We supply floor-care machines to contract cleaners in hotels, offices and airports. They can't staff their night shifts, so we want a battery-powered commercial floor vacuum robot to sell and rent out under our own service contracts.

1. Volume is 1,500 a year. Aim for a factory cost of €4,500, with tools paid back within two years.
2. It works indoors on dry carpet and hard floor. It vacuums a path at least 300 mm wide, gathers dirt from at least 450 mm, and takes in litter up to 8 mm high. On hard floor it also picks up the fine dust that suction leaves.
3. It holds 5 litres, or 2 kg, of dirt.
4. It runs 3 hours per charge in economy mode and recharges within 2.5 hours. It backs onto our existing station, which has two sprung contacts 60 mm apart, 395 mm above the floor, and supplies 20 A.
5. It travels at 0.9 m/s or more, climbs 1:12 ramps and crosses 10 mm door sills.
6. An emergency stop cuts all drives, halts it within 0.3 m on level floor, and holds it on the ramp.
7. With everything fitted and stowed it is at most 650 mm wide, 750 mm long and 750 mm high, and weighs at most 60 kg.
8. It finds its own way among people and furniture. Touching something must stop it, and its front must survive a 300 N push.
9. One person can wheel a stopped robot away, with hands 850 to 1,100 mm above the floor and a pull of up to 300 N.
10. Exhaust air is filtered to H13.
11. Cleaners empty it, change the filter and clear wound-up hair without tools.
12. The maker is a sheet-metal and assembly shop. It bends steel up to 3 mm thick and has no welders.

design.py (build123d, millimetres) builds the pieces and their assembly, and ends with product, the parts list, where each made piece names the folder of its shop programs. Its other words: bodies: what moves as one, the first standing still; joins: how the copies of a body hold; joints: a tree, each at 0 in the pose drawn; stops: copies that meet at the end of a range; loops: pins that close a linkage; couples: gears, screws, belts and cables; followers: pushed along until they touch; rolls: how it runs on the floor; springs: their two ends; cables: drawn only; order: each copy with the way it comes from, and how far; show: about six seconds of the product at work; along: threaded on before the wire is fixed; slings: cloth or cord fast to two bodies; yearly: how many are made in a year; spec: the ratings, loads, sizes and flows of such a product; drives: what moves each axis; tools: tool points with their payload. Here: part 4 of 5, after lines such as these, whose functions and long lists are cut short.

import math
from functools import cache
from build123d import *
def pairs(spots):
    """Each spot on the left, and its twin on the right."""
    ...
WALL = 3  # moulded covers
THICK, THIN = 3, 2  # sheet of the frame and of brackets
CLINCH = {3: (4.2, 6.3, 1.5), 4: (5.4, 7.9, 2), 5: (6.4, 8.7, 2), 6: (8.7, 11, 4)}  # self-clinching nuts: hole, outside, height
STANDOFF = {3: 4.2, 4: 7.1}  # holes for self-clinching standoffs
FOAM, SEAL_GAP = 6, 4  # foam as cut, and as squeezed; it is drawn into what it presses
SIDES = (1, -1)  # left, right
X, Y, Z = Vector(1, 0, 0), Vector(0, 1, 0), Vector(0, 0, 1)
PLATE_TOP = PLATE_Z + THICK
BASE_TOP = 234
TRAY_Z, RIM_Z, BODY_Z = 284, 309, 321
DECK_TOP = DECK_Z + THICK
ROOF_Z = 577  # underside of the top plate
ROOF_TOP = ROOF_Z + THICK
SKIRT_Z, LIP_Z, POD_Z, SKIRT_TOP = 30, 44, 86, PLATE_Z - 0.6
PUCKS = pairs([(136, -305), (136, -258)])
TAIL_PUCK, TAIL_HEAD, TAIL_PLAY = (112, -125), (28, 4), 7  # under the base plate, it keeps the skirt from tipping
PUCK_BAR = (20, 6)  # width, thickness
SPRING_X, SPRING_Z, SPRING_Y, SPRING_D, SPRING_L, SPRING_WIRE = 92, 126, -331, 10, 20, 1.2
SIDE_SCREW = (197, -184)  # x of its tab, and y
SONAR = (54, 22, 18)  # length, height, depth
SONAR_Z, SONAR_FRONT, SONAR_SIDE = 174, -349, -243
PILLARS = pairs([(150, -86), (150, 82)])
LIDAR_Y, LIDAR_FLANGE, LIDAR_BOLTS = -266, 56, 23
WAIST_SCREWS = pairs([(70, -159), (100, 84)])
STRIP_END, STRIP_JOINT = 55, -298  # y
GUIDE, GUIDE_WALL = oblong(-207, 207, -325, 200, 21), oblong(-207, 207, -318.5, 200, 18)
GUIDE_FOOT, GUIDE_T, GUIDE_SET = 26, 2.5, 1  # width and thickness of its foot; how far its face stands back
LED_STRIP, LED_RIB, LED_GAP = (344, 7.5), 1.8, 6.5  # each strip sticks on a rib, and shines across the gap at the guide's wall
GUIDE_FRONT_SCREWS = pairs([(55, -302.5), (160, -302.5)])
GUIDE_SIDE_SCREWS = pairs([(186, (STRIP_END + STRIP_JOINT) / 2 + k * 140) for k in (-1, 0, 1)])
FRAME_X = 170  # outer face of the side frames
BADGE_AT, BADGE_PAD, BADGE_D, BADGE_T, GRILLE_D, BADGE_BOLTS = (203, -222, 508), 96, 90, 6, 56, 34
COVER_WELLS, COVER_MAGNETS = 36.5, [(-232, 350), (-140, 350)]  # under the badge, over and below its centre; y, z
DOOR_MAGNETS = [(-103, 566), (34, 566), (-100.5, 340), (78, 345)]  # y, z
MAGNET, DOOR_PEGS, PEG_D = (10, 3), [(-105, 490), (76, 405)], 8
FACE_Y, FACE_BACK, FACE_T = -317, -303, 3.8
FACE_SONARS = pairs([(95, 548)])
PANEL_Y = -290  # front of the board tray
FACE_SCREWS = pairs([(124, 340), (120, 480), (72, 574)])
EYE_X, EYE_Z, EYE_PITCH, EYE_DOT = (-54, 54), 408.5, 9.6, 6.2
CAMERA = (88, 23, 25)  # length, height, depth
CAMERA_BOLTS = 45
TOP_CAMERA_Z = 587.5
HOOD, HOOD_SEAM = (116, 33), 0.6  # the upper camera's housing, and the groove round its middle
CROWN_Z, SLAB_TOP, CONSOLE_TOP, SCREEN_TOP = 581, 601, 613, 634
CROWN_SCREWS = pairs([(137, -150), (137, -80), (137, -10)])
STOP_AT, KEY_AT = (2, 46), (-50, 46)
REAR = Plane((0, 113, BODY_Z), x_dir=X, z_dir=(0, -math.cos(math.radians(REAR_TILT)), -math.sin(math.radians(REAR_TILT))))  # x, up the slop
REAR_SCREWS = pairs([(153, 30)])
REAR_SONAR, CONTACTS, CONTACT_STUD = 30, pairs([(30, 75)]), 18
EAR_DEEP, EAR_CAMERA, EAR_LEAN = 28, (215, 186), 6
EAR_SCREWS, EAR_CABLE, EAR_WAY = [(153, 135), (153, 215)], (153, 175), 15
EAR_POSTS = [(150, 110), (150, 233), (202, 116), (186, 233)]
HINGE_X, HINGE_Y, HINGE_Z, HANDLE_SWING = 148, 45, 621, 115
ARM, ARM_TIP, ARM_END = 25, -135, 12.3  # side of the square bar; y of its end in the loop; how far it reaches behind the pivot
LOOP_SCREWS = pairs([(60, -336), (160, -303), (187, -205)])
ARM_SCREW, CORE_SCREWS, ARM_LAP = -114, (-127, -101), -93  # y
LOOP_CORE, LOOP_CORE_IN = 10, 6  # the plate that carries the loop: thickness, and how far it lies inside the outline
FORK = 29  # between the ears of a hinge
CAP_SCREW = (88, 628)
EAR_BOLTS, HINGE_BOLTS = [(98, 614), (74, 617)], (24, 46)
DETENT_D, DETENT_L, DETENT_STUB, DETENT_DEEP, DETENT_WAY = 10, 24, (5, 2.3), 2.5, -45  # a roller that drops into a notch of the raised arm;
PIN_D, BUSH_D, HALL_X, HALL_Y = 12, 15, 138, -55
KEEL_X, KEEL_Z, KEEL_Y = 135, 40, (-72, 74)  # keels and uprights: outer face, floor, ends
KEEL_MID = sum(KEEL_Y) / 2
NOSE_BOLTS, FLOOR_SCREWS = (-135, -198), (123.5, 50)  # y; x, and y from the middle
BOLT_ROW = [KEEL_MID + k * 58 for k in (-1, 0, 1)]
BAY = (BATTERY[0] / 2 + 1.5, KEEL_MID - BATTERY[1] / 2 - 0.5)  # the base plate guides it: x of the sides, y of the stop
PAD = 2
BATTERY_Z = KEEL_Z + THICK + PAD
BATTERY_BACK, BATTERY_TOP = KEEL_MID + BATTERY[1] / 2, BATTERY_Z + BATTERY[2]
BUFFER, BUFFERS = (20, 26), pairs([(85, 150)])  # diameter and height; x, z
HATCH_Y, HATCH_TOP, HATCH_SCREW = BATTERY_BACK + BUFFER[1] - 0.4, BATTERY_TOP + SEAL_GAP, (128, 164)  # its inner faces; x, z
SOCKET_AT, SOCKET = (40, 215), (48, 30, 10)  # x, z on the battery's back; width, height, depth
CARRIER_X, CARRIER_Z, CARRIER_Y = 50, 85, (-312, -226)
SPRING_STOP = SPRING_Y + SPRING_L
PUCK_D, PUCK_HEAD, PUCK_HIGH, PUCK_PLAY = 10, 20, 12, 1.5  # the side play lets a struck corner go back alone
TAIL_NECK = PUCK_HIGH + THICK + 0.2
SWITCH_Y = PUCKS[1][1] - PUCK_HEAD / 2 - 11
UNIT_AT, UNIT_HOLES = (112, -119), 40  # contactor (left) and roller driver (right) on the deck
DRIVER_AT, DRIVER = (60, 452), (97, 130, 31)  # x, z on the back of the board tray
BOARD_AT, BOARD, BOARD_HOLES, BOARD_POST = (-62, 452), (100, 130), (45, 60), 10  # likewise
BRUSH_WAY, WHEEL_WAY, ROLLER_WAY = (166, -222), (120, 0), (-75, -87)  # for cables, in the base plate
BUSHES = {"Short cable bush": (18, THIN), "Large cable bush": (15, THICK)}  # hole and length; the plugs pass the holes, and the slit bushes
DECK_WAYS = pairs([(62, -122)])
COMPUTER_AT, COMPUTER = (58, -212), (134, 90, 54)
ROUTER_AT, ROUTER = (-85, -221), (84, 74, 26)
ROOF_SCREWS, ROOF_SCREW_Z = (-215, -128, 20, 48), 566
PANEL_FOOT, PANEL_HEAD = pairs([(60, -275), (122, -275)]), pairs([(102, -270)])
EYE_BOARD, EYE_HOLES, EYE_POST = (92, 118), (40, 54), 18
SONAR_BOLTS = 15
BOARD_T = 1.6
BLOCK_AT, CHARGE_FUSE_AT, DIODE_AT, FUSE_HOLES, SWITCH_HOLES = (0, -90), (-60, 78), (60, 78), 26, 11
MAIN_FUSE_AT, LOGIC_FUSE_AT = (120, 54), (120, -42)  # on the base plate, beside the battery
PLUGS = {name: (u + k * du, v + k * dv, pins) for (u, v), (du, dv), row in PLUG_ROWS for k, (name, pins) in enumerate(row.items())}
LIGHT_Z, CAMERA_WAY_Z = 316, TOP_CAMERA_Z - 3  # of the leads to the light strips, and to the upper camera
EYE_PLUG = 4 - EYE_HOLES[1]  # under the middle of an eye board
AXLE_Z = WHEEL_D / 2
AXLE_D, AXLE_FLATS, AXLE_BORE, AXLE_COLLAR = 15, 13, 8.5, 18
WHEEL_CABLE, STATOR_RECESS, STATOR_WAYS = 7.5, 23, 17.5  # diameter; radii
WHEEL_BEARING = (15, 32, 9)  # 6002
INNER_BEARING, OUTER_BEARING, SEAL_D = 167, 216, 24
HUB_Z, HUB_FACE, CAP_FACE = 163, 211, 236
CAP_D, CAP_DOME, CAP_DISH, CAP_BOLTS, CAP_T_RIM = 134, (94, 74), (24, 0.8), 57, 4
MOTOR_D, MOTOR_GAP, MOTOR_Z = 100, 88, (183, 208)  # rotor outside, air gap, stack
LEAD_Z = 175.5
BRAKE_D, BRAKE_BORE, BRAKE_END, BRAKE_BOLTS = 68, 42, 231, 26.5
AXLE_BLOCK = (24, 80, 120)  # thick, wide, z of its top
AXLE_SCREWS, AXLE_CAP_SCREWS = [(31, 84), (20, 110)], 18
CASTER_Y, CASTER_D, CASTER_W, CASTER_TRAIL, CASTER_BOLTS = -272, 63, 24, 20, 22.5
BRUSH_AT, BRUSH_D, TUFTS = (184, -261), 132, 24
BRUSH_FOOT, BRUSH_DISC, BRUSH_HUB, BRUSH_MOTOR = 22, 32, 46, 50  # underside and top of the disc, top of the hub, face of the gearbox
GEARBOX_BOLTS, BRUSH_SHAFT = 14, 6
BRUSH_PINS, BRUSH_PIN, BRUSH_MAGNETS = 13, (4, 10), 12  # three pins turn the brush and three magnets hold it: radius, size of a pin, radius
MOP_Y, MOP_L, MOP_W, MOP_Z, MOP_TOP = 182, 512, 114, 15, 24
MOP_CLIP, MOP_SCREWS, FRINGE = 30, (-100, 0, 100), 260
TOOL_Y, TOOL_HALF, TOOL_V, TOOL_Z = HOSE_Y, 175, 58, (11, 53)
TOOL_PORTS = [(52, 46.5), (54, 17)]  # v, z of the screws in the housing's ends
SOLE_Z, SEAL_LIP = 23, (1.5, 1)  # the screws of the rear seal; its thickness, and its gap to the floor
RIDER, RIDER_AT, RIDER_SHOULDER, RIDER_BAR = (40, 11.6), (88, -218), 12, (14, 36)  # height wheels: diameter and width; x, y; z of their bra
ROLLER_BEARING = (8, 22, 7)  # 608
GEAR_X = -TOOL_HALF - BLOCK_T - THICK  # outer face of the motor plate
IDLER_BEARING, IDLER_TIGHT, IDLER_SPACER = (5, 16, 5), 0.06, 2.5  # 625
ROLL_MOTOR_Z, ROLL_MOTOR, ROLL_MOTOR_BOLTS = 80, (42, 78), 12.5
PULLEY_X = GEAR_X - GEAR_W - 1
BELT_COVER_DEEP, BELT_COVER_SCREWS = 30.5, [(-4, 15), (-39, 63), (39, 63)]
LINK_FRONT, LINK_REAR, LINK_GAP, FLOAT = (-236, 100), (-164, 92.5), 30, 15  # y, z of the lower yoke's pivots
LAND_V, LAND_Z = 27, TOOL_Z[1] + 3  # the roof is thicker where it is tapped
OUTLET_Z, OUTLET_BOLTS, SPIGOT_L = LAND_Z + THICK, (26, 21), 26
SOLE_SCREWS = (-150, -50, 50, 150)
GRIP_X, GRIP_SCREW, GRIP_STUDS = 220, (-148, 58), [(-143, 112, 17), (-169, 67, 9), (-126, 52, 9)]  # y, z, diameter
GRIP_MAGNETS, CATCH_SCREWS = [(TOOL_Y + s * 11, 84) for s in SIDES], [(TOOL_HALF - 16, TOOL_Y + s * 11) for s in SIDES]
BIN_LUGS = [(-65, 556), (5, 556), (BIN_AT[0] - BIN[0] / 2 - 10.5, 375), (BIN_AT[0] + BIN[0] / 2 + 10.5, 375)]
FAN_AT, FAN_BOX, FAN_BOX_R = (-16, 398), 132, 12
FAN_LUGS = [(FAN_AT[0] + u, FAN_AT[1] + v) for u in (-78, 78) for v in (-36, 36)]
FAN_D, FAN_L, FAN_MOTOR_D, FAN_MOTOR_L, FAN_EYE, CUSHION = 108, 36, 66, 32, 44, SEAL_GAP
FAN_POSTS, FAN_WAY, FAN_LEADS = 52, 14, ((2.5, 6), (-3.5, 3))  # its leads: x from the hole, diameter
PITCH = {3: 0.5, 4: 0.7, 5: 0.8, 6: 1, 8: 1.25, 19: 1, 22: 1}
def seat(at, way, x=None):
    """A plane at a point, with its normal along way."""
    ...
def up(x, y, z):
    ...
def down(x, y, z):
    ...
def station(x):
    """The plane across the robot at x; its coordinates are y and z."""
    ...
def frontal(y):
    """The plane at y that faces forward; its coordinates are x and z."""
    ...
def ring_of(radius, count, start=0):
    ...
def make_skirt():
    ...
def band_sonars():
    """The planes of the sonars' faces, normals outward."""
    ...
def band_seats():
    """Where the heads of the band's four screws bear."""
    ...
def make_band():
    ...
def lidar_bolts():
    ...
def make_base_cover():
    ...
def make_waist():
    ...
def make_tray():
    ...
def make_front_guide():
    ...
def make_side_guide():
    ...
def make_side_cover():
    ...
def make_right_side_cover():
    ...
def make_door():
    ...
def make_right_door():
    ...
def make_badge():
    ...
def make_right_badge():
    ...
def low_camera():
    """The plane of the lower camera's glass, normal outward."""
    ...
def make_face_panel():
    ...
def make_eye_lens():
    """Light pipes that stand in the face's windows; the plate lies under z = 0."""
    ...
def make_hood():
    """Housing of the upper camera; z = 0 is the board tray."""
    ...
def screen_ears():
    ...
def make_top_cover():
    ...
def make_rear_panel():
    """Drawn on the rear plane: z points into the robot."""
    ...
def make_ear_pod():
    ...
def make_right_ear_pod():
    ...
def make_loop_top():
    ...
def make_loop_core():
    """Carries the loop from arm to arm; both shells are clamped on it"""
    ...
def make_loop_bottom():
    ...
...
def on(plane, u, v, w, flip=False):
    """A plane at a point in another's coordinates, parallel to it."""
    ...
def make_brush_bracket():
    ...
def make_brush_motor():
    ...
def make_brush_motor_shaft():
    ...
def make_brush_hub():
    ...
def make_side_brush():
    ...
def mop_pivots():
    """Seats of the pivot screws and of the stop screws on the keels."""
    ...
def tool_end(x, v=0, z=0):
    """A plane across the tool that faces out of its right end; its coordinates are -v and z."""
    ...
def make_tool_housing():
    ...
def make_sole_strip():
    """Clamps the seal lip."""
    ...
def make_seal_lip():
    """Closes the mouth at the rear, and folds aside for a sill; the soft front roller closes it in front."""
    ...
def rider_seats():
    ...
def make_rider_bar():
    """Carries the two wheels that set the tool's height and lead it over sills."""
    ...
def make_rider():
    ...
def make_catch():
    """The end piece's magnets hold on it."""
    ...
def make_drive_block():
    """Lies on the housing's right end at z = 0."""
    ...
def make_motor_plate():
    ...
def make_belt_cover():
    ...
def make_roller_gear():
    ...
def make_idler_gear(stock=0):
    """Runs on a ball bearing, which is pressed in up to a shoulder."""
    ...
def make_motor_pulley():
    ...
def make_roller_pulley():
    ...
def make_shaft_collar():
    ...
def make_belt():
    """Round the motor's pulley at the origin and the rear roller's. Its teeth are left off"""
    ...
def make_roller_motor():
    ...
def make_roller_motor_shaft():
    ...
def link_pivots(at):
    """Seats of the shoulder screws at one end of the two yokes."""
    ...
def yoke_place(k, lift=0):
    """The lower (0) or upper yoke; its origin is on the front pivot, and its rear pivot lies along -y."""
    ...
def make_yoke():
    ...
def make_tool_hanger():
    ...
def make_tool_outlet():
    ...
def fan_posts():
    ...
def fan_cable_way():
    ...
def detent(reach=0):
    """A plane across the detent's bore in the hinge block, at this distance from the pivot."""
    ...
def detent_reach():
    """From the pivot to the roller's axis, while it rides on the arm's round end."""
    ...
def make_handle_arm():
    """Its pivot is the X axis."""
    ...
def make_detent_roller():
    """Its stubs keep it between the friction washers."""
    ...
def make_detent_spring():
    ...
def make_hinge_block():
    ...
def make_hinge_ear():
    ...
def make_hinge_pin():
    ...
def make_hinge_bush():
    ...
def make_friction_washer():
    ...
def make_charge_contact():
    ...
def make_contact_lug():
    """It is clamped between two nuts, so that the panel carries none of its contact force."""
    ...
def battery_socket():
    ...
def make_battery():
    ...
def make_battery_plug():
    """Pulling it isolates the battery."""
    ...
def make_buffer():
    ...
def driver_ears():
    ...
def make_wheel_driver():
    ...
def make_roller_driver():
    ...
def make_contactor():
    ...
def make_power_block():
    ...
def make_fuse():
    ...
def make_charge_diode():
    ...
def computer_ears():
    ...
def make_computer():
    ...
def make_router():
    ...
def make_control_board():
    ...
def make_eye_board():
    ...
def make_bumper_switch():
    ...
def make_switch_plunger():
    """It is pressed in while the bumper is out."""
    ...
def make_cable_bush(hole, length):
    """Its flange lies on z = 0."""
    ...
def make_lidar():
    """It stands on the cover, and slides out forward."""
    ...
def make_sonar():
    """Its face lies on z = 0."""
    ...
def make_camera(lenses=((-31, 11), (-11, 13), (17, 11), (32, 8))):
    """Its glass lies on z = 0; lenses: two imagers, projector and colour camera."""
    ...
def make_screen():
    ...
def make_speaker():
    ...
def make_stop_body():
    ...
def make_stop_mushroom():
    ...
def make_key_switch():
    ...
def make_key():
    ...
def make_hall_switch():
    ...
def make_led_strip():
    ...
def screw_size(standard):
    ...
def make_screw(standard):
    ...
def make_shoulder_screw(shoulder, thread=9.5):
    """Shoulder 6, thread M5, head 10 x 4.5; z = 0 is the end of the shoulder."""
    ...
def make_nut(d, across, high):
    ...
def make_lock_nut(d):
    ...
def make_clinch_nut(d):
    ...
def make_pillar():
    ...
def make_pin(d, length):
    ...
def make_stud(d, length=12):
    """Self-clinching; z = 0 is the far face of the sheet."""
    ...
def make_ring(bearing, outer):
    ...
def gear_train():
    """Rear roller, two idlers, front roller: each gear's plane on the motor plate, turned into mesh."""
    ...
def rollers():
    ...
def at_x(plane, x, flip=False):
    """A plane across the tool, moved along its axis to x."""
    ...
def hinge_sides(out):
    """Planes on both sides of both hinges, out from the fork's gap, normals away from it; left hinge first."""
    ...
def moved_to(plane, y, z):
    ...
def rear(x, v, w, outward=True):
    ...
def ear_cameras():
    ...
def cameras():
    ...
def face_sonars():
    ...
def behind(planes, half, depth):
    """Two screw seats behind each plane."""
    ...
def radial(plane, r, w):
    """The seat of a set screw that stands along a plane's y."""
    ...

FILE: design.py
@cache
def screws():
    """Every standard screw: its size, and the faces on which its copies bear. Machine screws go in with medium thread locker."""
    motor, badges = tool_end(GEAR_X, 0, ROLL_MOTOR_Z), [seat((s * BADGE_AT[0], *BADGE_AT[1:]), X * s) for s in SIDES]
    sideways = lambda x, spots, way=1: [seat((s * x, y, z), X * s * way) for s in SIDES for y, z in spots]
    over = lambda z, spots: [up(x, y, z) for x, y in spots]
    shifted = lambda at, spots: [(at[0] + u, at[1] + v) for u, v in spots]
    return {
        "Frame bolt": ("ISO7380 M6x16", over(PLATE_TOP + THICK, pairs([(KEEL_X + 15, y) for y in BOLT_ROW]))),
        "Nose bolt": ("ISO7380 M6x10", over(PLATE_TOP, pairs([(KEEL_X + 15, y) for y in NOSE_BOLTS]))),
        "Floor screw": ("ISO7380 M5x8", [down(x, y, KEEL_Z) for x, y in corners_of((0, KEEL_MID), FLOOR_SCREWS)]),
        "Carrier bolt": ("ISO7380 M5x12", over(PLATE_TOP + THICK, corners_of((0, LIDAR_Y), (CARRIER_X + 13, 24)))),
        "Spring bracket screw": ("ISO7380 M4x8", over(PLATE_TOP, pairs([(SPRING_X, SPRING_STOP + 14), (SPRING_X, SPRING_STOP + 28)]))),
        "Brush bracket screw": ("ISO7380 M4x8", over(PLATE_TOP, pairs([(BRUSH_AT[0], BRUSH_AT[1] + 17), (BRUSH_AT[0], BRUSH_AT[1] + 3)]))),
        "Puck screw": ("ISO7380 M5x25", [down(x, y, SKIRT_TOP - WALL) for x, y in PUCKS]),
        "Tail screw": ("ISO7380 M5x25", [down(x, y, PLATE_TOP + PUCK_HIGH - TAIL_NECK - TAIL_HEAD[1]) for x, y in pairs([TAIL_PUCK])]),
        "Switch screw": ("ISO7380 M3x12", over(PLATE_TOP + 9.2, pairs([(PUCKS[0][0] + k * SWITCH_HOLES, SWITCH_Y) for k in SIDES]))),
        "Band screw": ("ISO7380 M3x8", band_seats()),
        "Band sonar screw": ("ISO7380 M3x8", behind(band_sonars(), SONAR_BOLTS, SONAR[2] + THICK)),
        "Hatch screw": ("ISO7380 M5x8", [seat((x, HATCH_Y + THIN, z), Y) for x, z in pairs([HATCH_SCREW])]),
        "Buffer screw": ("ISO7380 M4x8", [seat((x, HATCH_Y + THIN, z), Y) for x, z in BUFFERS]),
        "Fuse screw": ("ISO7380 M3x5", [on(p, u, v, 2) for p in bay_fuses() for u, v in fuse_ears()]),
        "Driver screw": ("ISO7380 M3x6", [on(on_tray(DRIVER_AT), u, v, 2) for u, v in driver_ears()]),
        "Unit screw": ("ISO7380 M3x5", [on(p, u, v, 2) for p, ears in deck_units() for u, v in ears]),
        "Board screw": ("ISO7380 M3x6", [p.offset(BOARD_POST + BOARD_T) for p in board_standoffs()]),
        "Axle block screw": ("ISO4762 M6x16", sideways(KEEL_X - THICK, pairs(AXLE_SCREWS), -1)),
        "Axle cap screw": ("ISO4762 M6x20", [down(s * (KEEL_X + AXLE_BLOCK[0] / 2), k * AXLE_CAP_SCREWS, AXLE_Z - AXLE_FLATS / 2 - 6) for s in SIDES for k in SIDES]),
        "Brake screw": ("ISO4762 M3x30", [on(axle(s), u, v, MOTOR_Z[0], True) for s in SIDES for u, v in brake_bolts()]),
        "Wheel screw": ("ISO7380 M4x12", [on(axle(s), u, v, HUB_FACE + CAP_T_RIM - 1.5) for s in SIDES for u, v in ring_of(CAP_BOLTS, 6)]),
        "Caster bolt": ("ISO7380 M6x10", [down(x, y, CARRIER_Z - 3) for x, y in corners_of((0, CASTER_Y), (CASTER_BOLTS, CASTER_BOLTS))]),
        "Gearbox screw": ("ISO7380 M3x6", [on(spindle(s), u, v, BRUSH_MOTOR - THIN, True) for s in SIDES for u, v in ring_of(GEARBOX_BOLTS, 4, 45)]),
        "Hub set screw": ("ISO4026 M4x5", [seat(spindle(s).from_local_coords((7.5, 0, BRUSH_DISC + 9)), X) for s in SIDES]),
        "Mop screw": ("ISO7380 M4x10", over(MOP_TOP + THICK, [(x, MOP_Y) for x in MOP_SCREWS])),
        "Clip screw": ("ISO7380 M4x8", over(MOP_TOP + 2, pairs([((MOP_L - MOP_CLIP) / 2, MOP_Y)]))),
        "Outlet screw": ("ISO7380 M4x12", over(OUTLET_Z + WALL, corners_of((0, TOOL_Y), OUTLET_BOLTS))),
        "Sole screw": ("ISO7380 M3x8", [seat((x, TOOL_Y + TOOL_V + SEAL_LIP[0] + 1, SOLE_Z), Y) for x in SOLE_SCREWS]),
        "Rider bar screw": ("ISO7380 M4x8", [seat((x, TOOL_Y - TOOL_V - THICK, sum(RIDER_BAR) / 2), -Y) for x in (RIDER_AT[0] - 18, 0, 18 - RIDER_AT[0])]),
        "Catch screw": ("ISO7380 M4x8", over(LAND_Z + THIN, CATCH_SCREWS)),
        "Idler screw": ("ISO4762 M5x20", [p.offset(IDLER_SPACER + IDLER_BEARING[2]) for p in gear_train()[1:3]]),
        "Block screw": ("ISO4762 M4x30", [tool_end(GEAR_X, v, z) for v, z in pairs(TOOL_PORTS)]),
        "Motor screw": ("ISO7380 M3x8", [on(motor, u, v, 0) for u, v in corners_of((0, 0), (ROLL_MOTOR_BOLTS, ROLL_MOTOR_BOLTS))]),
        "Pinion set screw": ("ISO4026 M3x4", [radial(at_x(motor, PULLEY_X), 6, -3)]),
        "Shaft set screw": ("ISO4026 M3x5", [radial(at_x(p, PULLEY_X), 8, 4) for p in rollers()]),
        "Belt cover screw": ("ISO7380 M3x6", [tool_end(GEAR_X - 2, v, z) for v, z in BELT_COVER_SCREWS]),
        "End plate screw": ("TAPPING 2.9x9.5", [seat((GRIP_X - 1, *GRIP_SCREW), X)]),
        "Pillar screw": ("ISO7380 M3x8", over(BASE_TOP, PILLARS)),
        "Lidar screw": ("ISO7380 M3x10", over(BASE_TOP + 3, lidar_bolts())),
        "Deck bolt": ("ISO7380 M6x10", over(DECK_TOP, pairs([(KEEL_X - 18, y) for y in BOLT_ROW]))),
        "Waist screw": ("TAPPING 3.5x16", over(DECK_TOP, WAIST_SCREWS)),
        "Guide screw": ("TAPPING 2.9x13", over(RIM_Z + GUIDE_T, GUIDE_FRONT_SCREWS + GUIDE_SIDE_SCREWS)),
        "Computer screw": ("ISO7380 M3x6", over(DECK_TOP + 3, shifted(COMPUTER_AT, computer_ears()))),
        "Router screw": ("ISO7380 M3x6", over(DECK_TOP + 3, shifted(ROUTER_AT, pairs([(ROUTER[0] / 2 + 5, 0)])))),
        "Panel screw": ("ISO7380 M3x5", over(DECK_TOP + THIN, PANEL_FOOT)),
        "Roof screw": ("ISO7380 M5x8", sideways(FRAME_X, [(y, ROOF_SCREW_Z) for y in ROOF_SCREWS])),
        "Cover screw": ("ISO7380 M4x10", sideways(FRAME_X + WALL, [(BADGE_AT[1], BADGE_AT[2] + s * COVER_WELLS) for s in SIDES])),
        "Speaker screw": ("ISO7380 M3x8", sideways(FRAME_X - THICK, [(BADGE_AT[1] + k * 18, BADGE_AT[2]) for k in SIDES], -1)),
        "Badge screw": ("TAPPING 2.9x9.5", [on(p, u, v, 3) for p in badges for u, v in ring_of(BADGE_BOLTS, 4, 45)]),
        "Duct screw": ("ISO7380 M3x6", [seat((s * (FRAME_X + WALL), y, z), X * s) for s, lugs in zip(SIDES, (BIN_LUGS, FAN_LUGS)) for y, z in lugs]),
        "Retainer screw": ("TAPPING 3.5x13", [on(p, 0, 0, -THIN, True) for p in fan_posts()]),
        "Face screw": ("TAPPING 3.5x13", [seat((x, PANEL_Y + THIN, z), Y) for x, z in FACE_SCREWS]),
        "Hood screw": ("TAPPING 3.5x13", [seat((s * (HOOD[0] / 2 - 8), PANEL_Y + THIN, TOP_CAMERA_Z), Y) for s in SIDES]),
        "Camera screw": ("ISO7380 M3x6", behind(cameras()[:2], CAMERA_BOLTS / 2, CAMERA[2] + THIN)),
        "Face sonar screw": ("ISO7380 M3x16", behind(face_sonars(), SONAR_BOLTS, PANEL_Y + THIN - FACE_Y - 2)),
        "Eye screw": ("ISO7380 M3x6", [seat((x, PANEL_Y + THIN - EYE_POST - BOARD_T, z), -Y) for x, z in eye_posts()]),
        "Crown screw": ("TAPPING 4.8x16", [down(x, y, ROOF_Z) for x, y in CROWN_SCREWS]),
        "Screen screw": ("TAPPING 2.9x9.5", [on(p, 0, 0, -2, True) for p in screen_ears()]),
        "Hall screw": ("ISO7380 M3x6", [up(HALL_X, HALL_Y - 11, ROOF_TOP + 3)]),
        "Hinge bolt": ("ISO4762 M6x20", [down(s * HINGE_X, y, ROOF_Z - 6) for s in SIDES for y in HINGE_BOLTS]),
        "Fork bolt": ("ISO7380 M5x12", [moved_to(p, y, z) for p in hinge_sides(THICK) for y, z in EAR_BOLTS]),
        "Cap screw": ("ISO7380 M4x12", [moved_to(p, *CAP_SCREW) for p in hinge_sides(THICK + 2)]),
        "Arm screw": ("ISO7380 M5x12", [down(s * HINGE_X, ARM_SCREW, HINGE_Z - ARM / 2 - WALL) for s in SIDES]),
        "Core screw": ("ISO7380 M6x20", over(HINGE_Z + LOOP_CORE, pairs([(HINGE_X, y) for y in CORE_SCREWS]))),
        "Loop screw": ("TAPPING 3.5x13", [down(x, y, HINGE_Z - WALL) for x, y in LOOP_SCREWS]),
        "Rear screw": ("ISO7380 M5x16", [rear(x, v, 0) for x, v in REAR_SCREWS]),
        "Ear screw": ("ISO7380 M5x16", [rear(x, v, -WALL) for x, v in pairs(EAR_SCREWS)]),
        "Ear back screw": ("TAPPING 3.5x13", [rear(x, v, -EAR_DEEP - THIN) for x, v in pairs(EAR_POSTS)]),
        "Ear camera screw": ("ISO7380 M3x6", behind(ear_cameras(), CAMERA_BOLTS / 2, CAMERA[2] + THIN)),
        "Rear sonar screw": ("ISO7380 M3x6", [rear(s * SONAR_BOLTS, REAR_SONAR, SONAR[2] + 1, False) for s in SIDES]),
        "Sonar strap screw": ("TAPPING 2.9x9.5", [rear(s * 36, REAR_SONAR, SONAR[2] + 1, False) for s in SIDES]),
    }


def fitted(name):
    standard, seats = screws()[name]
    return copies(make_screw(standard), seats)


def clinch_nuts(d):
    return copies(make_clinch_nut(d), [p for sheet, p in clinch_seats(d)])


def bushed(kind):
    return copies(make_cable_bush(*BUSHES[kind]), [p for seats in bush_seats()[kind].values() for p in seats])


def copies(piece, places):
    return [(p.location if isinstance(p, Plane) else p) * piece for p in places]


# ---------------------------------------------------------------- lists for the product
def made(material, finish, *names, **more):
    return {n: {"folder": n.lower().replace(" ", "_"), "material": material, "finish": finish, **more} for n in names}


def unit(name, grams, finish="black plastic", **more):
    return {"bought": name, "grams": grams, "finish": finish, **more}


def thread(d, start, end, male=False):
    return {"male": male, "d": d, "pitch": PITCH[d], "from": list(start), "to": list(end)}


def tapped(d, spots, z0, z1):
    return [thread(d, (x, y, z0), (x, y, z1)) for x, y in spots]


def each(name, *numbers):
    """Copies by their numbers; without numbers, all copies of a screw."""
    return [f"{name}-{k}" for k in numbers or range(1, len(screws()[name][1]) + 1)]


def upto(name, count):
    return each(name, *range(1, count + 1))


def nth(k, *names):
    return [f"{n}-{k}" for n in names]


def share(name, k, parts=2):
    """The k-th of so many equal shares of a screw's copies."""
    count = len(each(name)) // parts
    return each(name)[(k - 1) * count:k * count]


def joined(how, *couples):
    return [[a, b, how] for a, b in couples]


def step(names, way=None, travel=0, **more):
    names = [names] if isinstance(names, str) else names
    return {"put": names, **({"from": [round(v, 4) for v in way], "travel": travel} if way else {}), **more}


def driven(*names, more=()):
    """One step for each way from which the named screws, or copies of them, come; more: further moves to the outside."""
    ways = {}
    for copy in [c for n in names for c in (each(n) if isinstance(n, str) else n)]:
        name, k = copy.rsplit("-", 1)
        standard, seats = screws()[name]
        ways.setdefault((tuple(round(v, 4) + 0 for v in seats[int(k) - 1].z_dir), screw_size(standard)[1] + 2), []).append(copy)
    return [step(some, path=[list(m) for m in (Vector(way) * travel, *more)]) if more else step(some, way, travel) for (way, travel), some in ways.items()]


def group(name, steps, way, travel):
    return [{"group": name, "steps": steps}, step("@" + name, way, travel)]


def bushes():
    """Each cable bush with its sheet and its seat."""
    return [(f"{kind}-{k}", f"{sheet}-1", p) for kind, table in bush_seats().items() for k, (sheet, p) in enumerate([(sheet, p) for sheet, seats in table.items() for p in seats], 1)]


def pressed_in():
    """Each self-clinching part and cable bush, with its sheet, the way from which it comes, and how far."""
    nuts = [(f"Clinch nut M{d}-{k}", sheet, p.z_dir, 3) for d in CLINCH for k, (sheet, p) in enumerate(clinch_seats(d), 1)]
    others = [(upto("Post stud", 6), "Deck-1", -Z), (upto("Head peg", 2), "Top plate-1", Z), (upto("Eye standoff", 8), "Board tray-1", Y), (upto("Board standoff", 6), "Board tray-1", -Y),
              (each("Lid standoff", 1, 2), "Left frame-1", -X), (each("Lid standoff", 3, 4), "Right frame-1", X), *[([f"Spring peg-{k}"], f"Spring bracket-{k}", Y) for k in (1, 2)]]
    return [*nuts, *[(name, sheet, way, 20) for names, sheet, way in others for name in names], *[(name, sheet, p.z_dir, 5) for name, sheet, p in bushes()]]


def dressed(sheet):
    """The steps that make a sheet ready."""
    ways = {}
    for name, its, way, travel in pressed_in():
        if its == sheet:
            ways.setdefault((tuple(round(v, 4) + 0 for v in way), travel), []).append(name)
    return [step(sheet), *[step(names, way, travel) for (way, travel), names in ways.items()]]


def ready(way, travel, *sheets):
    return [s for sheet in sheets for s in group(sheet.lower().replace("-", " "), dressed(sheet), way, travel)]


def bearing(kind, k):
    return nth(k, f"{kind} bearing inner", f"{kind} bearing outer")


def wheel_steps(k, s):
    out = X * s
    shaft = [step(f"Axle-{k}"), step(f"Lead sleeve-{k}", (Z + out).normalized(), 14), step(f"Wheel stator-{k}", out, 50), step(f"Encoder head-{k}", out, 20),
             step(nth(k, "Wheel brake", "Brake disc"), out, 25), *driven(share("Brake screw", k))]
    cap = [step(f"Wheel cap-{k}"), step(bearing("Wheel", 2 * k), -out, 15), step(f"Encoder ring-{k}", -out, 10)]
    steps = [step(f"Wheel hub-{k}"), step(f"Tyre-{k}", -out, 55), step(bearing("Wheel", 2 * k - 1), out, 50), step(f"Wheel rotor-{k}", out, 35), step(f"Axle seal-{k}", -out, 10),
             step(f"@axle {k}", out, 85), step(f"@wheel cap {k}", out, 26), *driven(share("Wheel screw", k))]
    return [{"group": f"axle {k}", "steps": shaft}, {"group": f"wheel cap {k}", "steps": cap}, *group(f"wheel {k}", steps, -Z, 120), step(f"Axle cap-{k}", -Z, 20), *driven(share("Axle cap screw", k))]


def brush_steps(k, s):
    way = spindle(s).z_dir
    steps = [*dressed(f"Brush bracket-{k}"), step(nth(k, "Brush motor", "Brush motor shaft"), way, 19), *driven(share("Gearbox screw", k)),
             *group(f"brush hub {k}", [step(f"Brush hub-{k}"), step(each("Brush pin", *range(3 * k - 2, 3 * k + 1)), -way, 12)], -way, 16), *driven(each("Hub set screw", k))]
    return group(f"brush drive {k}", steps, -Z, 30)


def pivot_steps(way, *numbers):
    """Shoulder screws from outside, and their lock nuts from inside."""
    left = [k for k in numbers if k in (1, 3, 5, 7, 9, 10)]
    sides = list(zip(SIDES, (left, [k for k in numbers if k not in left])))
    return [*[step(each("Pivot screw", *some), path=[list(X * s * 22), list(way)]) for s, some in sides], *[step(each("Pivot nut", *some), -X * s, 12) for s, some in sides]]


def roller_steps(k, sleeve):
    steps = [step(f"Roller core-{k}"), step(sleeve, X, 350), step(f"Roller plug-{2 * k - 1}", X, 20), step(f"Roller plug-{2 * k}", -X, 20)]
    return group(f"roller {k}", steps, X, 420)


def hinge_steps(k, s):
    out, a, b, bore = X * s, 2 * k - 1, 2 * k, -detent().z_dir
    arm = [step(f"Handle arm-{k}"), step(f"Hinge bush-{k}", out, 30), *([step("Handle magnet-1", -Z, 6)] if s > 0 else [])]
    steps = [step(f"Hinge block-{k}"), step(f"Detent spring-{k}", bore, 60), step(f"Detent roller-{k}", bore, 30), *group(f"arm {k}", arm, bore, 50),
             step(f"Friction washer-{a}", out, 10), step(f"Friction washer-{b}", -out, 10), step(f"Hinge ear-{a}", out, 10), step(f"Hinge ear-{b}", -out, 10), *driven(share("Fork bolt", k)),
             step(f"Hinge pin-{k}", out, 50), step(f"Hinge washer-{k}", -out, 15), step(f"Hinge nut-{k}", -out, 15), step(f"Left hinge cap-{k}", X, 25), step(f"Right hinge cap-{k}", -X, 25), *driven(share("Cap screw", k))]
    return group(f"hinge {k}", steps, Z, 40)


def frame_steps(k, s, side):
    return group(f"{side} frame", [*dressed(f"{side.title()} frame-1"), step(f"Speaker-{k}", X * s, 10), *driven(share("Speaker screw", k))], Z, 40)


def with_magnets(name, cover, magnets, way, travel):
    return group(name, [step(cover), step(magnets, -way, 6)], way, travel)


def hinge(name, parent, at, axis, **more):
    return {"name": name, "type": "hinge", "on": parent, "moves": name, "at": list(at), "axis": list(axis), **more}


def cable(d, *corners, finish="black rubber", on_tool=0):
    """A cable along straight runs, bent at three diameters; its last on_tool points ride on the floor tool."""
    pts = [Vector(c) for c in corners]
    ways = [(b - a).normalized() for a, b in zip(pts, pts[1:])]
    room = [(b - a).length * (0.95 if k in (0, len(ways) - 1) else 0.48) for k, (a, b) in enumerate(zip(pts, pts[1:]))]
    through = [(pts[0], ways[0])]
    for k, (p, a, b) in enumerate(zip(pts[1:], ways, ways[1:])):
        reach = min(max(3.2 * d * math.tan(math.radians(a.get_angle(b)) / 2), d), room[k], room[k + 1])
        through += [(p - a * reach, a), (p + b * reach, b)]
    through.append((pts[-1], ways[-1]))
    return {"d": d, "finish": finish, "through": [["tool" if len(through) - k <= on_tool else "frame", list(p), list(way)] for k, (p, way) in enumerate(through)]}


def plug(name, y):
    """From a plug of the control board straight back to y."""
    at = on_tray(BOARD_AT, BOARD_POST + BOARD_T).from_local_coords(PLUGS[name][:2])
    return [at, (at.X, y, at.Z)]


def from_driver(u, z, y):
    """From the wheel driver's face straight back to y."""
    return [(DRIVER_AT[0] + u, at, z) for at in (PANEL_Y + THIN + DRIVER[2], y)]


def to_base(name, k, y, z):
    """From a plug down through the k-th place in the deck's right way, and forward at height z."""
    x, way = -DECK_WAYS[0][0] - 15 + 5 * k, DECK_WAYS[0][1] - 6
    start, out = plug(name, y)
    return [start, out, (out[0] - 12, y, out[2] - 20), (out[0] - 12, y, 385), (x, -173, 350), (x, -173, 312), (x, way, 312), (x, way, z), (x, -200, z)]


def at_rear(x, v, w):
    return REAR.from_local_coords((x, v, w))


def to_blower(k):
    x = fan_cable_way().origin.X + FAN_LEADS[k][0]
    return [(x, -104, 340), (x, -104, FAN_AT[1]), (x, FAN_AT[0] - FAN_MOTOR_D / 2, FAN_AT[1])]


def from_battery(dz, dy, y, z):
    """From the battery's plug, with slack to lay it aside, round the battery's left corner and forward to y at height z."""
    x, out, high, side = SOCKET_AT[0] + SOCKET[0] / 2 + 3, BATTERY_BACK + dy, SOCKET_AT[1] + dz, BAY[0] + dy - 1
    return [(x, out, high), (side, out, high), (side, y, z)]


def power_cables():
    fuse, red = PLATE_TOP + 17, "red rubber"
    (x, y), pole, (u, v), (a, b), (_, c) = UNIT_AT, lambda at, z: [(at, BLOCK_AT[1] - 6, h) for h in (DECK_TOP + 19, z)], CHARGE_FUSE_AT, MAIN_FUSE_AT, LOGIC_FUSE_AT
    lug = lambda k: [at_rear(CONTACTS[k][0], CONTACTS[k][1] - down, WALL + w) for down, w in ((18, 8.5), (25, 8.5), (38, 34))]
    rise = BATTERY_TOP + 15
    return [
        cable(6, *from_battery(-14, 13, b + 13, SOCKET_AT[1] - 14), (a, b + 13, fuse), finish=red),  # battery to fuse
        cable(6, (a + 6, b - 12, fuse), (a + 6, b - 12, 205), (a + 6, -10, 235), (a + 2, -22, rise), (80, -40, rise), (80, -40, 316), (105, -62, 316), (105, y + 28, 316), finish=red),  # fuse to contactor
        cable(3.5, (a + 7, b - 20, fuse - 5), (a + 7, c + 20, fuse - 5), finish=red),  # fuse to logic fuse
        cable(6, (x - 23, -97, 303), (30, -97, 303), finish=red),  # contactor to power block
        cable(6, *from_battery(-4, 6, 20, SOCKET_AT[1] + 8), (BAY[0] + 5, 0, rise), (50, 0, rise), (15, -40, 301), (15, BLOCK_AT[1] + 13, 301)),  # battery to power block
        cable(4, *pole(11, 416), (64, -150, 416), from_driver(4, 416, 0)[0]),
        cable(4, *pole(22, 406), (72, -145, 406), from_driver(12, 406, 0)[0], finish=red),
        cable(5, (-30, -97, 301), (26 - x, -97, 301)),  # to the roller driver
        cable(4.5, *pole(0, 422), *plug("motor rail", -200)[::-1]),
        cable(FAN_LEADS[0][1], *pole(-22, 340), *to_blower(0)),
        cable(2.5, (a - 5, c - 12, fuse), (a - 5, c - 12, rise), (30, c - 12, rise), (30, c - 12, 319), (30, -110, 319), (30, -110, 392), *plug("logic", -235)[::-1], finish=red),
        cable(2.5, *pole(-11, 396), (-25, -232, 400), *[Vector(p) + X * 4 for p in plug("logic", -240)[::-1]]),  # its return
        cable(5, *lug(0), (DIODE_AT[0] - 12, v, 325), (DIODE_AT[0] - 12, v, DECK_TOP + 12), finish=red),  # contact to diode, to fuse, to battery
        cable(5, (DIODE_AT[0] - 20, v + 5, 298), (u + 20, v + 5, 298), finish=red),
        cable(5, (u - 12, v - 11, 300), (u - 12, 45, 300), (u - 12, 22, rise), (BAY[0] + 12, 22, rise), *from_battery(6, 13, 30, SOCKET_AT[1] + 14)[::-1], finish=red),
        cable(5, *lug(1), (-22, 66, 318), (-22, 48, 298), (-22, 32, rise), (BAY[0] + 5, 32, rise), *from_battery(14, 6, 40, SOCKET_AT[1] + 18)[::-1]),  # and back
        cable(2.5, *plug("dock", -240), (-45, -180, 380), (-45, -150, 319), (-45, 40, 319), (DIODE_AT[0] - 6, 50, 319), (DIODE_AT[0] - 6, 50, 297), (DIODE_AT[0] - 6, v - 11, 297)),
        cable(3, *from_driver(-28, 400, -200), (44, -128, 400), (44, -128, 240), (70, -92, 236), (BAY[0] + 18, -92, 236), *from_battery(18, 17, 50, 240)[::-1]),  # CAN, on to the battery
    ]


def hub_cables(s):
    """In the axle the jacket ends: phases, sensors and brake go on side by side."""
    at = lambda u, v, w: axle(s).from_local_coords((u, v, w))
    out = lambda u, w, rise: [at(u, 0, LEAD_Z - 12), at(u, 0, LEAD_Z + w), at(u, rise, LEAD_Z + w + rise)]
    return [cable(4, *out(-1.5, 0, 14), at(-1.5, STATOR_RECESS, LEAD_Z + 14)),
            cable(2.4, *out(2, 1, STATOR_WAYS - 1), at(2, STATOR_WAYS - 1, MOTOR_Z[1] + 3)),
            cable(1.6, *out(1.6, -2, STATOR_WAYS + 1), at(1.6, STATOR_WAYS + 1, MOTOR_Z[1] + 1.5), at(1.6, BRAKE_BORE / 2, MOTOR_Z[1] + 1.5))]

def motor_cables():
    (x, y), way, roller_x, bend = ROLLER_WAY, DECK_WAYS[0][1], -UNIT_AT[0] + 16, KEEL_X - 3 * WHEEL_CABLE
    to_hub = lambda s: [(s * WHEEL_WAY[0], -94, 200), (s * WHEEL_WAY[0], 0, 200), (s * WHEEL_WAY[0], 0, 135), (s * bend, 0, 112), (s * bend, 0, AXLE_Z), (s * (LEAD_Z - 12), 0, AXLE_Z)]
    to_brush = lambda s, z: [(s * BRUSH_WAY[0], BRUSH_WAY[1], z), (s * BRUSH_WAY[0], BRUSH_WAY[1], 126), (s * 152, -234, 104), (s * 148, BRUSH_AT[1] - 7, 96), spindle(s).from_local_coords((-s * 17.4, 0, BRUSH_MOTOR + 46))]
    return [
        cable(WHEEL_CABLE, *from_driver(20, 428, way - 3), (DRIVER_AT[0] + 20, way - 3, 200), *to_hub(1)),
        cable(WHEEL_CABLE, *from_driver(31, 440, -165), (71, way + 9, 440), (71, way + 9, 215), (35, -94, 186), (-50, -94, 186), *to_hub(-1)),
        *hub_cables(1), *hub_cables(-1),
        cable(3, *plug("brakes", -240), *from_driver(-30, 490, -240)[::-1]),  # on into the wheel cables
        cable(6, (roller_x, way + 6, DECK_TOP + 30), (roller_x, way + 6, 345), (-68, way + 8, 345), (-68, way + 8, 235), (x, y + 4, 210), (x, y, 165), (x, y, 116), (x, -112, 86), (x, TOOL_Y, ROLL_MOTOR_Z),
              (GEAR_X + THICK + ROLL_MOTOR[1], TOOL_Y, ROLL_MOTOR_Z), on_tool=3),
        cable(3, *to_base("left brush", 6, -246, 206), *to_brush(1, 206)),
        cable(3, *to_base("right brush", 0, -206, 182), *to_brush(-1, 182)),
    ]


def signal_cables():
    side, over, (x, y) = SIDE_SCREW[0], ROOF_Z - 19, UNIT_AT
    to_switch = lambda s, z: [(s * 103, -226, z), (s * 103, SWITCH_Y, z), (s * 103, SWITCH_Y, PLATE_TOP + 5), (s * (PUCKS[0][0] - 14), SWITCH_Y, PLATE_TOP + 5)]
    to_side = lambda s, z: [(s * 130, -222, z), (s * 172, SONAR_SIDE, SONAR_Z), (s * side, SONAR_SIDE, SONAR_Z)]
    eye, sonar, light = (PANEL_Y + THIN - EYE_POST, EYE_Z + EYE_PLUG), FACE_Y + 2 + SONAR[2], GUIDE_SET + WALL + LED_GAP
    return [
        cable(3, *plug("CAN", -236), *from_driver(-36, 437, -236)[::-1]),
        cable(3, *plug("coil", -250), (-60, -225, 400), (-20, -166, 385), (x, -160, 372), (x, -130, 362), (x, -130, DECK_TOP + 42)),
        cable(3, *plug("roller", -255), (-120, -235, 410), (-120, -175, 345), (-120, -175, 305), (-120, y - 33, 305)),
        cable(3, *to_base("left switch", 5, -228, 198), *to_switch(1, 198)),
        cable(3, *to_base("right switch", 1, -216, 190), *to_switch(-1, 190)),
        cable(3, *to_base("left sonar", 4, -218, 190), *to_side(1, 190)),
        cable(3, *to_base("right sonar", 2, -226, 198), *to_side(-1, 198)),
        cable(3, *to_base("front sonar", 3, -208, 172), (0, -226, 172), (0, -300, SONAR_Z), (0, SONAR_FRONT + SONAR[2], SONAR_Z)),
        cable(4, *plug("stop", -250), (-72, -225, 470), (-36, -190, over), (STOP_AT[0], STOP_AT[1], over), (*STOP_AT, CONSOLE_TOP - 42)),
        cable(3, *plug("key", -250), (-80, -215, 450), (-52, -170, over), (*KEY_AT, over), (*KEY_AT, CONSOLE_TOP - 34)),
        cable(3, *plug("hall", -205), (60, -110, 540), (76, -75, 588), (110, HALL_Y, 588), (HALL_X - 5, HALL_Y, 588)),
        cable(3, *plug("rear sonar", -250), (-35, -215, 335), (-35, -180, 324), (-35, -60, 324), (0, 62, 305), at_rear(0, REAR_SONAR, 38), at_rear(0, REAR_SONAR, SONAR[2] - 1)),
        cable(4, *plug("computer", -252), (-38, -252, 330), (COMPUTER_AT[0] - COMPUTER[0] / 2, -252, 330)),
        cable(3, *plug("eyes", -260), (EYE_X[0] - 2, -260, eye[1]), (EYE_X[0] - 2, *eye)),
        cable(3, (EYE_X[0] + 2, *eye), (EYE_X[0] + 2, -272, eye[1]), (EYE_X[1], -272, eye[1]), (EYE_X[1], *eye)),
        cable(FAN_LEADS[1][1], *plug("suction", -195), (-150, -175, 470), (-150, -175, 345), *to_blower(1)),
        cable(3, *plug("lights", -264), (-70, -264, 335), (0, -264, LIGHT_Z), (0, GUIDE_WALL[0][1] + light, LIGHT_Z)),
        *[cable(3, *[(s * u, v, LIGHT_Z) for u, v in ((LED_STRIP[0] / 2, front), (184, front), (flank, -304), (flank, (STRIP_END + STRIP_JOINT - LED_STRIP[0]) / 2))])
          for s in SIDES for front, flank in [(GUIDE_WALL[0][1] + light - 1.6, GUIDE[1][0] - light + 1.6)]],  # three cores on to each side strip
        *[cable(3, *plug(f"{name} face sonar", -250), (u, -250, z), (u, sonar, z)) for name, (u, z) in zip(("left", "right"), FACE_SONARS)],
    ]


def computer_cables():
    x, y = COMPUTER_AT
    port = lambda u, v, z: [(x + u, y + v, z), (x + u, y + v, DECK_TOP + COMPUTER[2])]
    low, over = low_camera(), ROOF_Z - 15
    ear = lambda s: [at_rear(s * (EAR_CAMERA[0] - 10), EAR_CABLE[1], -18), at_rear(s * EAR_CABLE[0], EAR_CABLE[1], -18), at_rear(s * EAR_CABLE[0], EAR_CABLE[1], 21), at_rear(s * 120, EAR_CABLE[1] + 12, 21), (s * 120, 58.5, over), (s * 120, -150, over)]
    return [
        cable(4, (58, y + COMPUTER[1] / 2, 315), (58, DECK_WAYS[0][1], 315), (58, DECK_WAYS[0][1], 214), (20, -215, 214), (0, -224, 214), (0, LIDAR_Y, 214), (0, LIDAR_Y, BASE_TOP)),
        cable(4, (x - COMPUTER[0] / 2, y - 3, 303), (ROUTER_AT[0] + ROUTER[0] / 2, y - 3, 303)),
        cable(5, (x - 23, y + 20, SCREEN_TOP - 22), port(-23, 20, 0)[1]),
        cable(3.5, (0, PANEL_Y, CAMERA_WAY_Z), (0, -222, CAMERA_WAY_Z), (x - 55, -222, 400), port(-55, -10, 0)[1]),
        cable(3.5, low.from_local_coords((36, 0, -CAMERA[2])), low.from_local_coords((36, 0, -CAMERA[2] - 17)), (x - 23, y - 33, 555), port(-23, -33, 0)[1]),
        *[cable(3, *ear(s), *port(17 + 24 * s, 30, 480)) for s in SIDES],
        *[cable(3, (s * FRAME_X, *BADGE_AT[1:]), (s * 140, *BADGE_AT[1:]), (s * 120, y, 528), *port(17 + 24 * s, 0, 528)) for s in SIDES],
    ]


if __name__ == "__main__":
    wheels, spindles, motor = [axle(s) for s in SIDES], [spindle(s) for s in SIDES], tool_end(GEAR_X, 0, ROLL_MOTOR_Z)
    wheel_seats = [p.offset(z) for p in wheels for z in (INNER_BEARING, OUTER_BEARING)]
    roller_seats = [at_x(p, x) for p in rollers() for x in (-TOOL_HALF - 2, -TOOL_HALF - 2 - ROLLER_BEARING[2], TOOL_HALF + ROLLER_BEARING[2])]
    pivots = [moved_to(p, HINGE_Y, HINGE_Z) for p in hinge_sides(THICK)]
    arms = [Pos(s * HINGE_X, HINGE_Y, HINGE_Z) for s in SIDES]
    pivots_of_arms = [*link_pivots(LINK_FRONT), *link_pivots(LINK_REAR), *mop_pivots()]
    turns = [Rot(0, 0, 0), Rot(0, 0, 180)]
    strip_middle, strip_z, strip_in = (STRIP_END + STRIP_JOINT) / 2, RIM_Z + GUIDE_T + 4.4, GUIDE_SET + WALL + LED_GAP
    idler_seats = [p.offset(IDLER_SPACER) for p in gear_train()[1:3]]
    studs = [rear(x, v, WALL, False) for x, v in CONTACTS]
    assembly = Compound(children=[
        make_base_plate(),  # Base plate-1
        make_left_keel(),  # Left keel-1
        make_right_keel(),  # Right keel-1
        make_battery_tray(),  # Battery tray-1
        *copies(make_upright(), [Pos(0, KEEL_MID, 0) * t for t in turns]),  # Upright
        make_carrier(),  # Carrier-1
        make_lidar_bracket(),  # Lidar bracket-1
        make_deck(),  # Deck-1
        make_left_frame(),  # Left frame-1
        make_right_frame(),  # Right frame-1
        make_top_plate(),  # Top plate-1
        *copies(make_stud(5), head_pegs()),  # Head peg
        make_board_tray(),  # Board tray-1
        *copies(make_stud(5, 15), post_studs()),  # Post stud
        *copies(make_lock_nut(5), [p.offset(2 * THICK) for p in post_studs()]),  # Post nut
        *clinch_nuts(3),  # Clinch nut M3
        *clinch_nuts(4),  # Clinch nut M4
        *clinch_nuts(5),  # Clinch nut M5
        *clinch_nuts(6),  # Clinch nut M6
        *copies(make_pillar(), [up(x, y, PLATE_TOP) for x, y in PILLARS]),  # Pillar
        make_skirt(),  # Skirt-1
        *copies(make_puck(), [up(x, y, SKIRT_TOP) for x, y in PUCKS]),  # Puck
        *copies(make_puck_bar(), [Pos(0, 0, PLATE_TOP + PUCK_HIGH + PUCK_BAR[1] / 2) * Rot(0, a, 0) for a in (0, 180)]),  # Puck bar
        *copies(make_tail_puck(), [up(x, y, PLATE_TOP + PUCK_HIGH) for x, y in pairs([TAIL_PUCK])]),  # Tail puck
        *copies(make_spring_bracket(), [Pos(s * SPRING_X, 0, 0) for s in SIDES]),  # Spring bracket
        *copies(make_stud(5), [seat((s * SPRING_X, SPRING_STOP + THIN, SPRING_Z), -Y) for s in SIDES]),  # Spring peg
        *copies(make_bumper_spring(), [seat((s * SPRING_X, SPRING_Y, SPRING_Z), Y) for s in SIDES]),  # Bumper spring
        *copies(make_bumper_switch(), [up(s * PUCKS[0][0], SWITCH_Y, PLATE_TOP) for s in SIDES]),  # Bumper switch
        *copies(make_switch_plunger(), [up(s * PUCKS[0][0], SWITCH_Y, PLATE_TOP) for s in SIDES]),  # Switch plunger
        *bushed("Short cable bush"),  # Short cable bush
        *bushed("Large cable bush"),  # Large cable bush
        make_band(),  # Sensor band-1
        make_base_cover(),  # Base cover-1
        make_waist(),  # Waist-1
        make_tray(),  # Tray-1
        make_front_guide(),  # Front light guide-1
        *copies(make_side_guide(), [Pos(s * GUIDE[1][0], strip_middle, RIM_Z) * t for s, t in zip(SIDES, turns)]),  # Side light guide
        *copies(make_led_strip(), [seat((0, GUIDE_WALL[0][1] + strip_in - 0.05, strip_z), -Y), *[seat((s * (GUIDE[1][0] - strip_in), strip_middle, strip_z), X * s) for s in SIDES]]),  # LED strip
        make_side_cover(),  # Left side cover-1
        make_right_side_cover(),  # Right side cover-1
        make_door(),  # Left door-1
        make_right_door(),  # Right door-1
        *copies(make_pin(*MAGNET), [seat((s * FRAME_X, y, z), X * s) for s in SIDES for y, z in DOOR_MAGNETS]),  # Door magnet
        *copies(make_pin(*MAGNET), [seat((s * FRAME_X, y, z), X * s) for s in SIDES for y, z in COVER_MAGNETS]),  # Cover magnet
        seat(BADGE_AT, X).location * make_badge(),  # Badge-1
        seat((-BADGE_AT[0], *BADGE_AT[1:]), -X, -Y).location * make_right_badge(),  # Right badge-1
        *copies(make_speaker(), [seat((s * FRAME_X, *BADGE_AT[1:]), X * s) for s in SIDES]),  # Speaker
        make_face_panel(),  # Face panel-1
        *copies(make_eye_lens(), [seat((x, FACE_Y + FACE_T, EYE_Z), -Y) for x in EYE_X]),  # Eye lens
        *copies(make_eye_board(), [seat((x, PANEL_Y + THIN - EYE_POST, EYE_Z), -Y) for x in EYE_X]),  # Eye board
        *copies(tube(STANDOFF[3], 3, 0, EYE_POST), [seat((x, PANEL_Y + THIN, z), -Y) for x, z in eye_posts()]),  # Eye standoff
        seat((0, PANEL_Y, TOP_CAMERA_Z), -Y).location * make_hood(),  # Camera hood-1
        *copies(make_camera(), cameras()[:2]),  # Depth camera
        *copies(make_camera(()), ear_cameras()),  # Side camera
        *copies(make_sonar(), [*band_sonars(), *face_sonars(), rear(0, REAR_SONAR, -1)]),  # Sonar
        *copies(tube(6, 3.2, 0, PANEL_Y - FACE_Y - 2 - SONAR[2]), behind(face_sonars(), SONAR_BOLTS, SONAR[2])),  # Sonar spacer
        Pos(0, LIDAR_Y, BASE_TOP) * make_lidar(),  # Lidar-1
        make_top_cover(),  # Top cover-1
        make_screen(),  # Touch screen-1
        Pos(*STOP_AT, CONSOLE_TOP) * make_stop_body(),  # Stop button-1
        Pos(*STOP_AT, CONSOLE_TOP) * make_stop_mushroom(),  # Stop mushroom-1
        down(*STOP_AT, CONSOLE_TOP - WALL).location * make_nut(22, 26, 4),  # Stop nut-1
        Pos(*KEY_AT, CONSOLE_TOP) * make_key_switch(),  # Key switch-1
        Pos(*KEY_AT, CONSOLE_TOP) * make_key(),  # Key-1
        down(*KEY_AT, CONSOLE_TOP - WALL).location * make_nut(19, 22, 3),  # Key nut-1
        Pos(HALL_X, HALL_Y, ROOF_TOP) * make_hall_switch(),  # Hall switch-1
        REAR.location * make_rear_panel(),  # Rear panel-1
        rear(0, REAR_SONAR, SONAR[2] - 1, False).location * make_sonar_strap(),  # Sonar strap-1
        *copies(make_charge_contact(), [rear(x, v, 0, False) for x, v in CONTACTS]),  # Charge contact
        *copies(tube(10, 5.3, 0, 1), studs),  # Contact washer
        *copies(make_nut(5, 8, 4.7), [p.offset(w) for w in (1, 6.7) for p in studs]),  # Contact nut
        *copies(make_contact_lug(), [p.offset(5.7) for p in studs]),  # Contact lug
        REAR.location * make_ear_pod(),  # Left ear pod-1
        REAR.location * make_right_ear_pod(),  # Right ear pod-1
        *copies(make_ear_back(), [rear(0, 0, -EAR_DEEP - THIN / 2, False).location * Rot(0, a, 0) for a in (0, 180)]),  # Ear back
        *copies(make_hinge_block(), [Pos(s * HINGE_X, 0, 0) for s in SIDES]),  # Hinge block
        *copies(make_hinge_backing(), [Pos(s * HINGE_X, 0, ROOF_Z) for s in SIDES]),  # Hinge backing
        *copies(make_hinge_ear(), [station(p.origin.X - THICK / 2) for p in hinge_sides(THICK / 2)]),  # Hinge ear
        *copies(make_hinge_cap(), [Pos(s * HINGE_X + FORK / 2, 0, 0) for s in SIDES]),  # Left hinge cap
        *copies(make_right_hinge_cap(), [Pos(s * HINGE_X - FORK / 2, 0, 0) for s in SIDES]),  # Right hinge cap
        *copies(make_hinge_pin(), [on(p, 0, 0, 0, True) for p in pivots[::2]]),  # Hinge pin
        *copies(tube(16, 8.4, 0, 1.6), pivots[1::2]),  # Hinge washer
        *copies(make_lock_nut(8), [p.offset(1.6) for p in pivots[1::2]]),  # Hinge nut
        *copies(make_friction_washer(), [on(p, 0, 0, -THICK, True) for p in pivots]),  # Friction washer
        *copies(make_hinge_bush(), [a * Rot(0, 90, 0) for a in arms]),  # Hinge bush
        *copies(make_handle_arm(), arms),  # Handle arm
        *copies(make_detent_roller(), [seat(detent(detent_reach()).origin + X * s * HINGE_X, X) for s in SIDES]),  # Detent roller
        *copies(make_detent_spring(), [on(detent(detent_reach() + DETENT_D / 2), s * HINGE_X, 0, 0) for s in SIDES]),  # Detent spring
        make_loop_core(),  # Handle core-1
        Pos(HINGE_X, HALL_Y, HINGE_Z - ARM / 2) * make_pin(*MAGNET),  # Handle magnet-1
        make_loop_top(),  # Handle top-1
        make_loop_bottom(),  # Handle bottom-1
        make_battery(),  # Battery-1
        battery_socket().location * make_battery_plug(),  # Battery plug-1
        *copies(make_battery_pad(), [Pos(s * 75, KEEL_MID, BATTERY_Z - PAD) for s in SIDES]),  # Battery pad
        Pos(0, BATTERY_BACK - 18, HATCH_TOP - FOAM) * make_strap_pad(),  # Strap pad-1
        make_battery_hatch(),  # Battery hatch-1
        *copies(make_buffer(), [seat((x, HATCH_Y, z), -Y) for x, z in BUFFERS]),  # Buffer
        bay_fuses()[0].location * make_fuse(),  # Main fuse-1
        bay_fuses()[1].location * make_fuse(),  # Logic fuse-1
        deck_units()[0][0].location * make_contactor(),  # Contactor-1
        deck_units()[1][0].location * make_roller_driver(),  # Roller driver-1
        on_tray(DRIVER_AT).location * make_wheel_driver(),  # Wheel driver-1
        deck_units()[2][0].location * make_power_block(),  # Power block-1
        deck_units()[3][0].location * make_fuse(),  # Charge fuse-1
        deck_units()[4][0].location * make_charge_diode(),  # Charge diode-1
        on_tray(BOARD_AT, BOARD_POST).location * make_control_board(),  # Control board-1
        *copies(tube(STANDOFF[3], 3, 0, BOARD_POST), board_standoffs()),  # Board standoff
        Pos(*COMPUTER_AT, DECK_TOP) * make_computer(),  # Computer-1
        Pos(*ROUTER_AT, DECK_TOP) * make_router(),  # Router-1
        *copies(make_axle_block(), [p.offset(KEEL_X) for p in wheels]),  # Axle block
        *copies(make_axle_cap(), [seat((s * (KEEL_X + AXLE_BLOCK[0] / 2), 0, AXLE_Z - AXLE_FLATS / 2), -Z, Y) for s in SIDES]),  # Axle cap
        *copies(make_axle(), wheels),  # Axle
        *copies(make_wheel_stator(), wheels),  # Wheel stator
        *copies(make_wheel_rotor(), wheels),  # Wheel rotor
        *copies(make_brake(), wheels),  # Wheel brake
        *copies(make_brake_disc(), wheels),  # Brake disc
        *copies(make_encoder_head(), wheels),  # Encoder head
        *copies(make_encoder_ring(), wheels),  # Encoder ring
        *copies(make_ring(WHEEL_BEARING, False), wheel_seats),  # Wheel bearing inner
        *copies(make_ring(WHEEL_BEARING, True), wheel_seats),  # Wheel bearing outer
        *copies(make_axle_seal(), wheels),  # Axle seal
        *copies(make_lead_sleeve(), [p.location * lead_way().location for p in wheels]),  # Lead sleeve
        *copies(make_wheel_hub(), wheels),  # Wheel hub
        *copies(make_wheel_cap(), wheels),  # Wheel cap
        *copies(make_tyre(), wheels),  # Tyre
        Pos(0, CASTER_Y, CARRIER_Z) * make_caster_plate(),  # Caster plate-1
        Pos(0, CASTER_Y, CARRIER_Z) * make_caster_fork(),  # Caster fork-1
        seat((0, CASTER_Y + CASTER_TRAIL, CASTER_D / 2), X).location * make_caster_wheel(),  # Caster wheel-1
        *copies(make_brush_bracket(), [Pos(s * BRUSH_AT[0], 0, 0) for s in SIDES]),  # Brush bracket
        *copies(make_brush_motor(), [p.offset(BRUSH_MOTOR) for p in spindles]),  # Brush motor
        *copies(make_brush_motor_shaft(), [p.offset(BRUSH_MOTOR) for p in spindles]),  # Brush motor shaft
        *copies(make_brush_hub(), [p.offset(BRUSH_DISC) for p in spindles]),  # Brush hub
        *copies(make_side_brush(), spindles),  # Side brush
        *copies(make_pin(*BRUSH_PIN), [on(p, u, v, BRUSH_DISC - BRUSH_PIN[1] / 2) for p in spindles for u, v in ring_of(BRUSH_PINS, 3, 60)]),  # Brush pin
        *copies(make_pin(*MAGNET), [on(p, u, v, BRUSH_DISC - MAGNET[1]) for p in spindles for u, v in ring_of(BRUSH_MAGNETS, 3)]),  # Brush magnet
        Pos(0, TOOL_Y, 0) * make_tool_housing(),  # Tool housing-1
        frontal(TOOL_Y + TOOL_V + SEAL_LIP[0]).location * make_seal_lip(),  # Seal lip-1
        frontal(TOOL_Y + TOOL_V + SEAL_LIP[0] + 1).location * make_sole_strip(),  # Sole strip-1
        make_rider_bar(),  # Rider bar-1
        *copies(make_rider(), rider_seats()),  # Rider
        *copies(make_shoulder_screw(RIDER_SHOULDER), rider_seats()),  # Rider screw
        *copies(make_lock_nut(5), [on(p, 0, 0, -THICK, True) for p in rider_seats()]),  # Rider nut
        make_catch(),  # Catch-1
        make_tool_hanger(),  # Tool hanger-1
        Pos(0, TOOL_Y, OUTLET_Z) * make_tool_outlet(),  # Tool outlet-1
        *copies(make_yoke(), [yoke_place(k) for k in (0, 1)]),  # Yoke
        *copies(make_shoulder_screw(4), pivots_of_arms),  # Pivot screw
        *copies(make_lock_nut(5), [on(p, 0, 0, -THICK, True) for p in pivots_of_arms]),  # Pivot nut
        tool_end(-TOOL_HALF).location * make_drive_block(),  # Drive block-1
        tool_end(GEAR_X + THICK).location * make_motor_plate(),  # Motor plate-1
        tool_end(GEAR_X).location * make_belt_cover(),  # Belt cover-1
        motor.offset(-THICK).location * make_roller_motor(),  # Roller motor-1
        motor.offset(-THICK).location * make_roller_motor_shaft(),  # Roller motor shaft-1
        at_x(motor, PULLEY_X).location * make_motor_pulley(),  # Motor pulley-1
        at_x(rollers()[0], PULLEY_X).location * make_roller_pulley(),  # Roller pulley-1
        at_x(rollers()[1], PULLEY_X).location * make_shaft_collar(),  # Shaft collar-1
        at_x(motor, PULLEY_X - 1.5).location * make_belt(),  # Belt-1
        *copies(make_roller_gear(), rollers()),  # Roller gear
        *copies(make_idler_gear(), gear_train()[1:3]),  # Idler gear
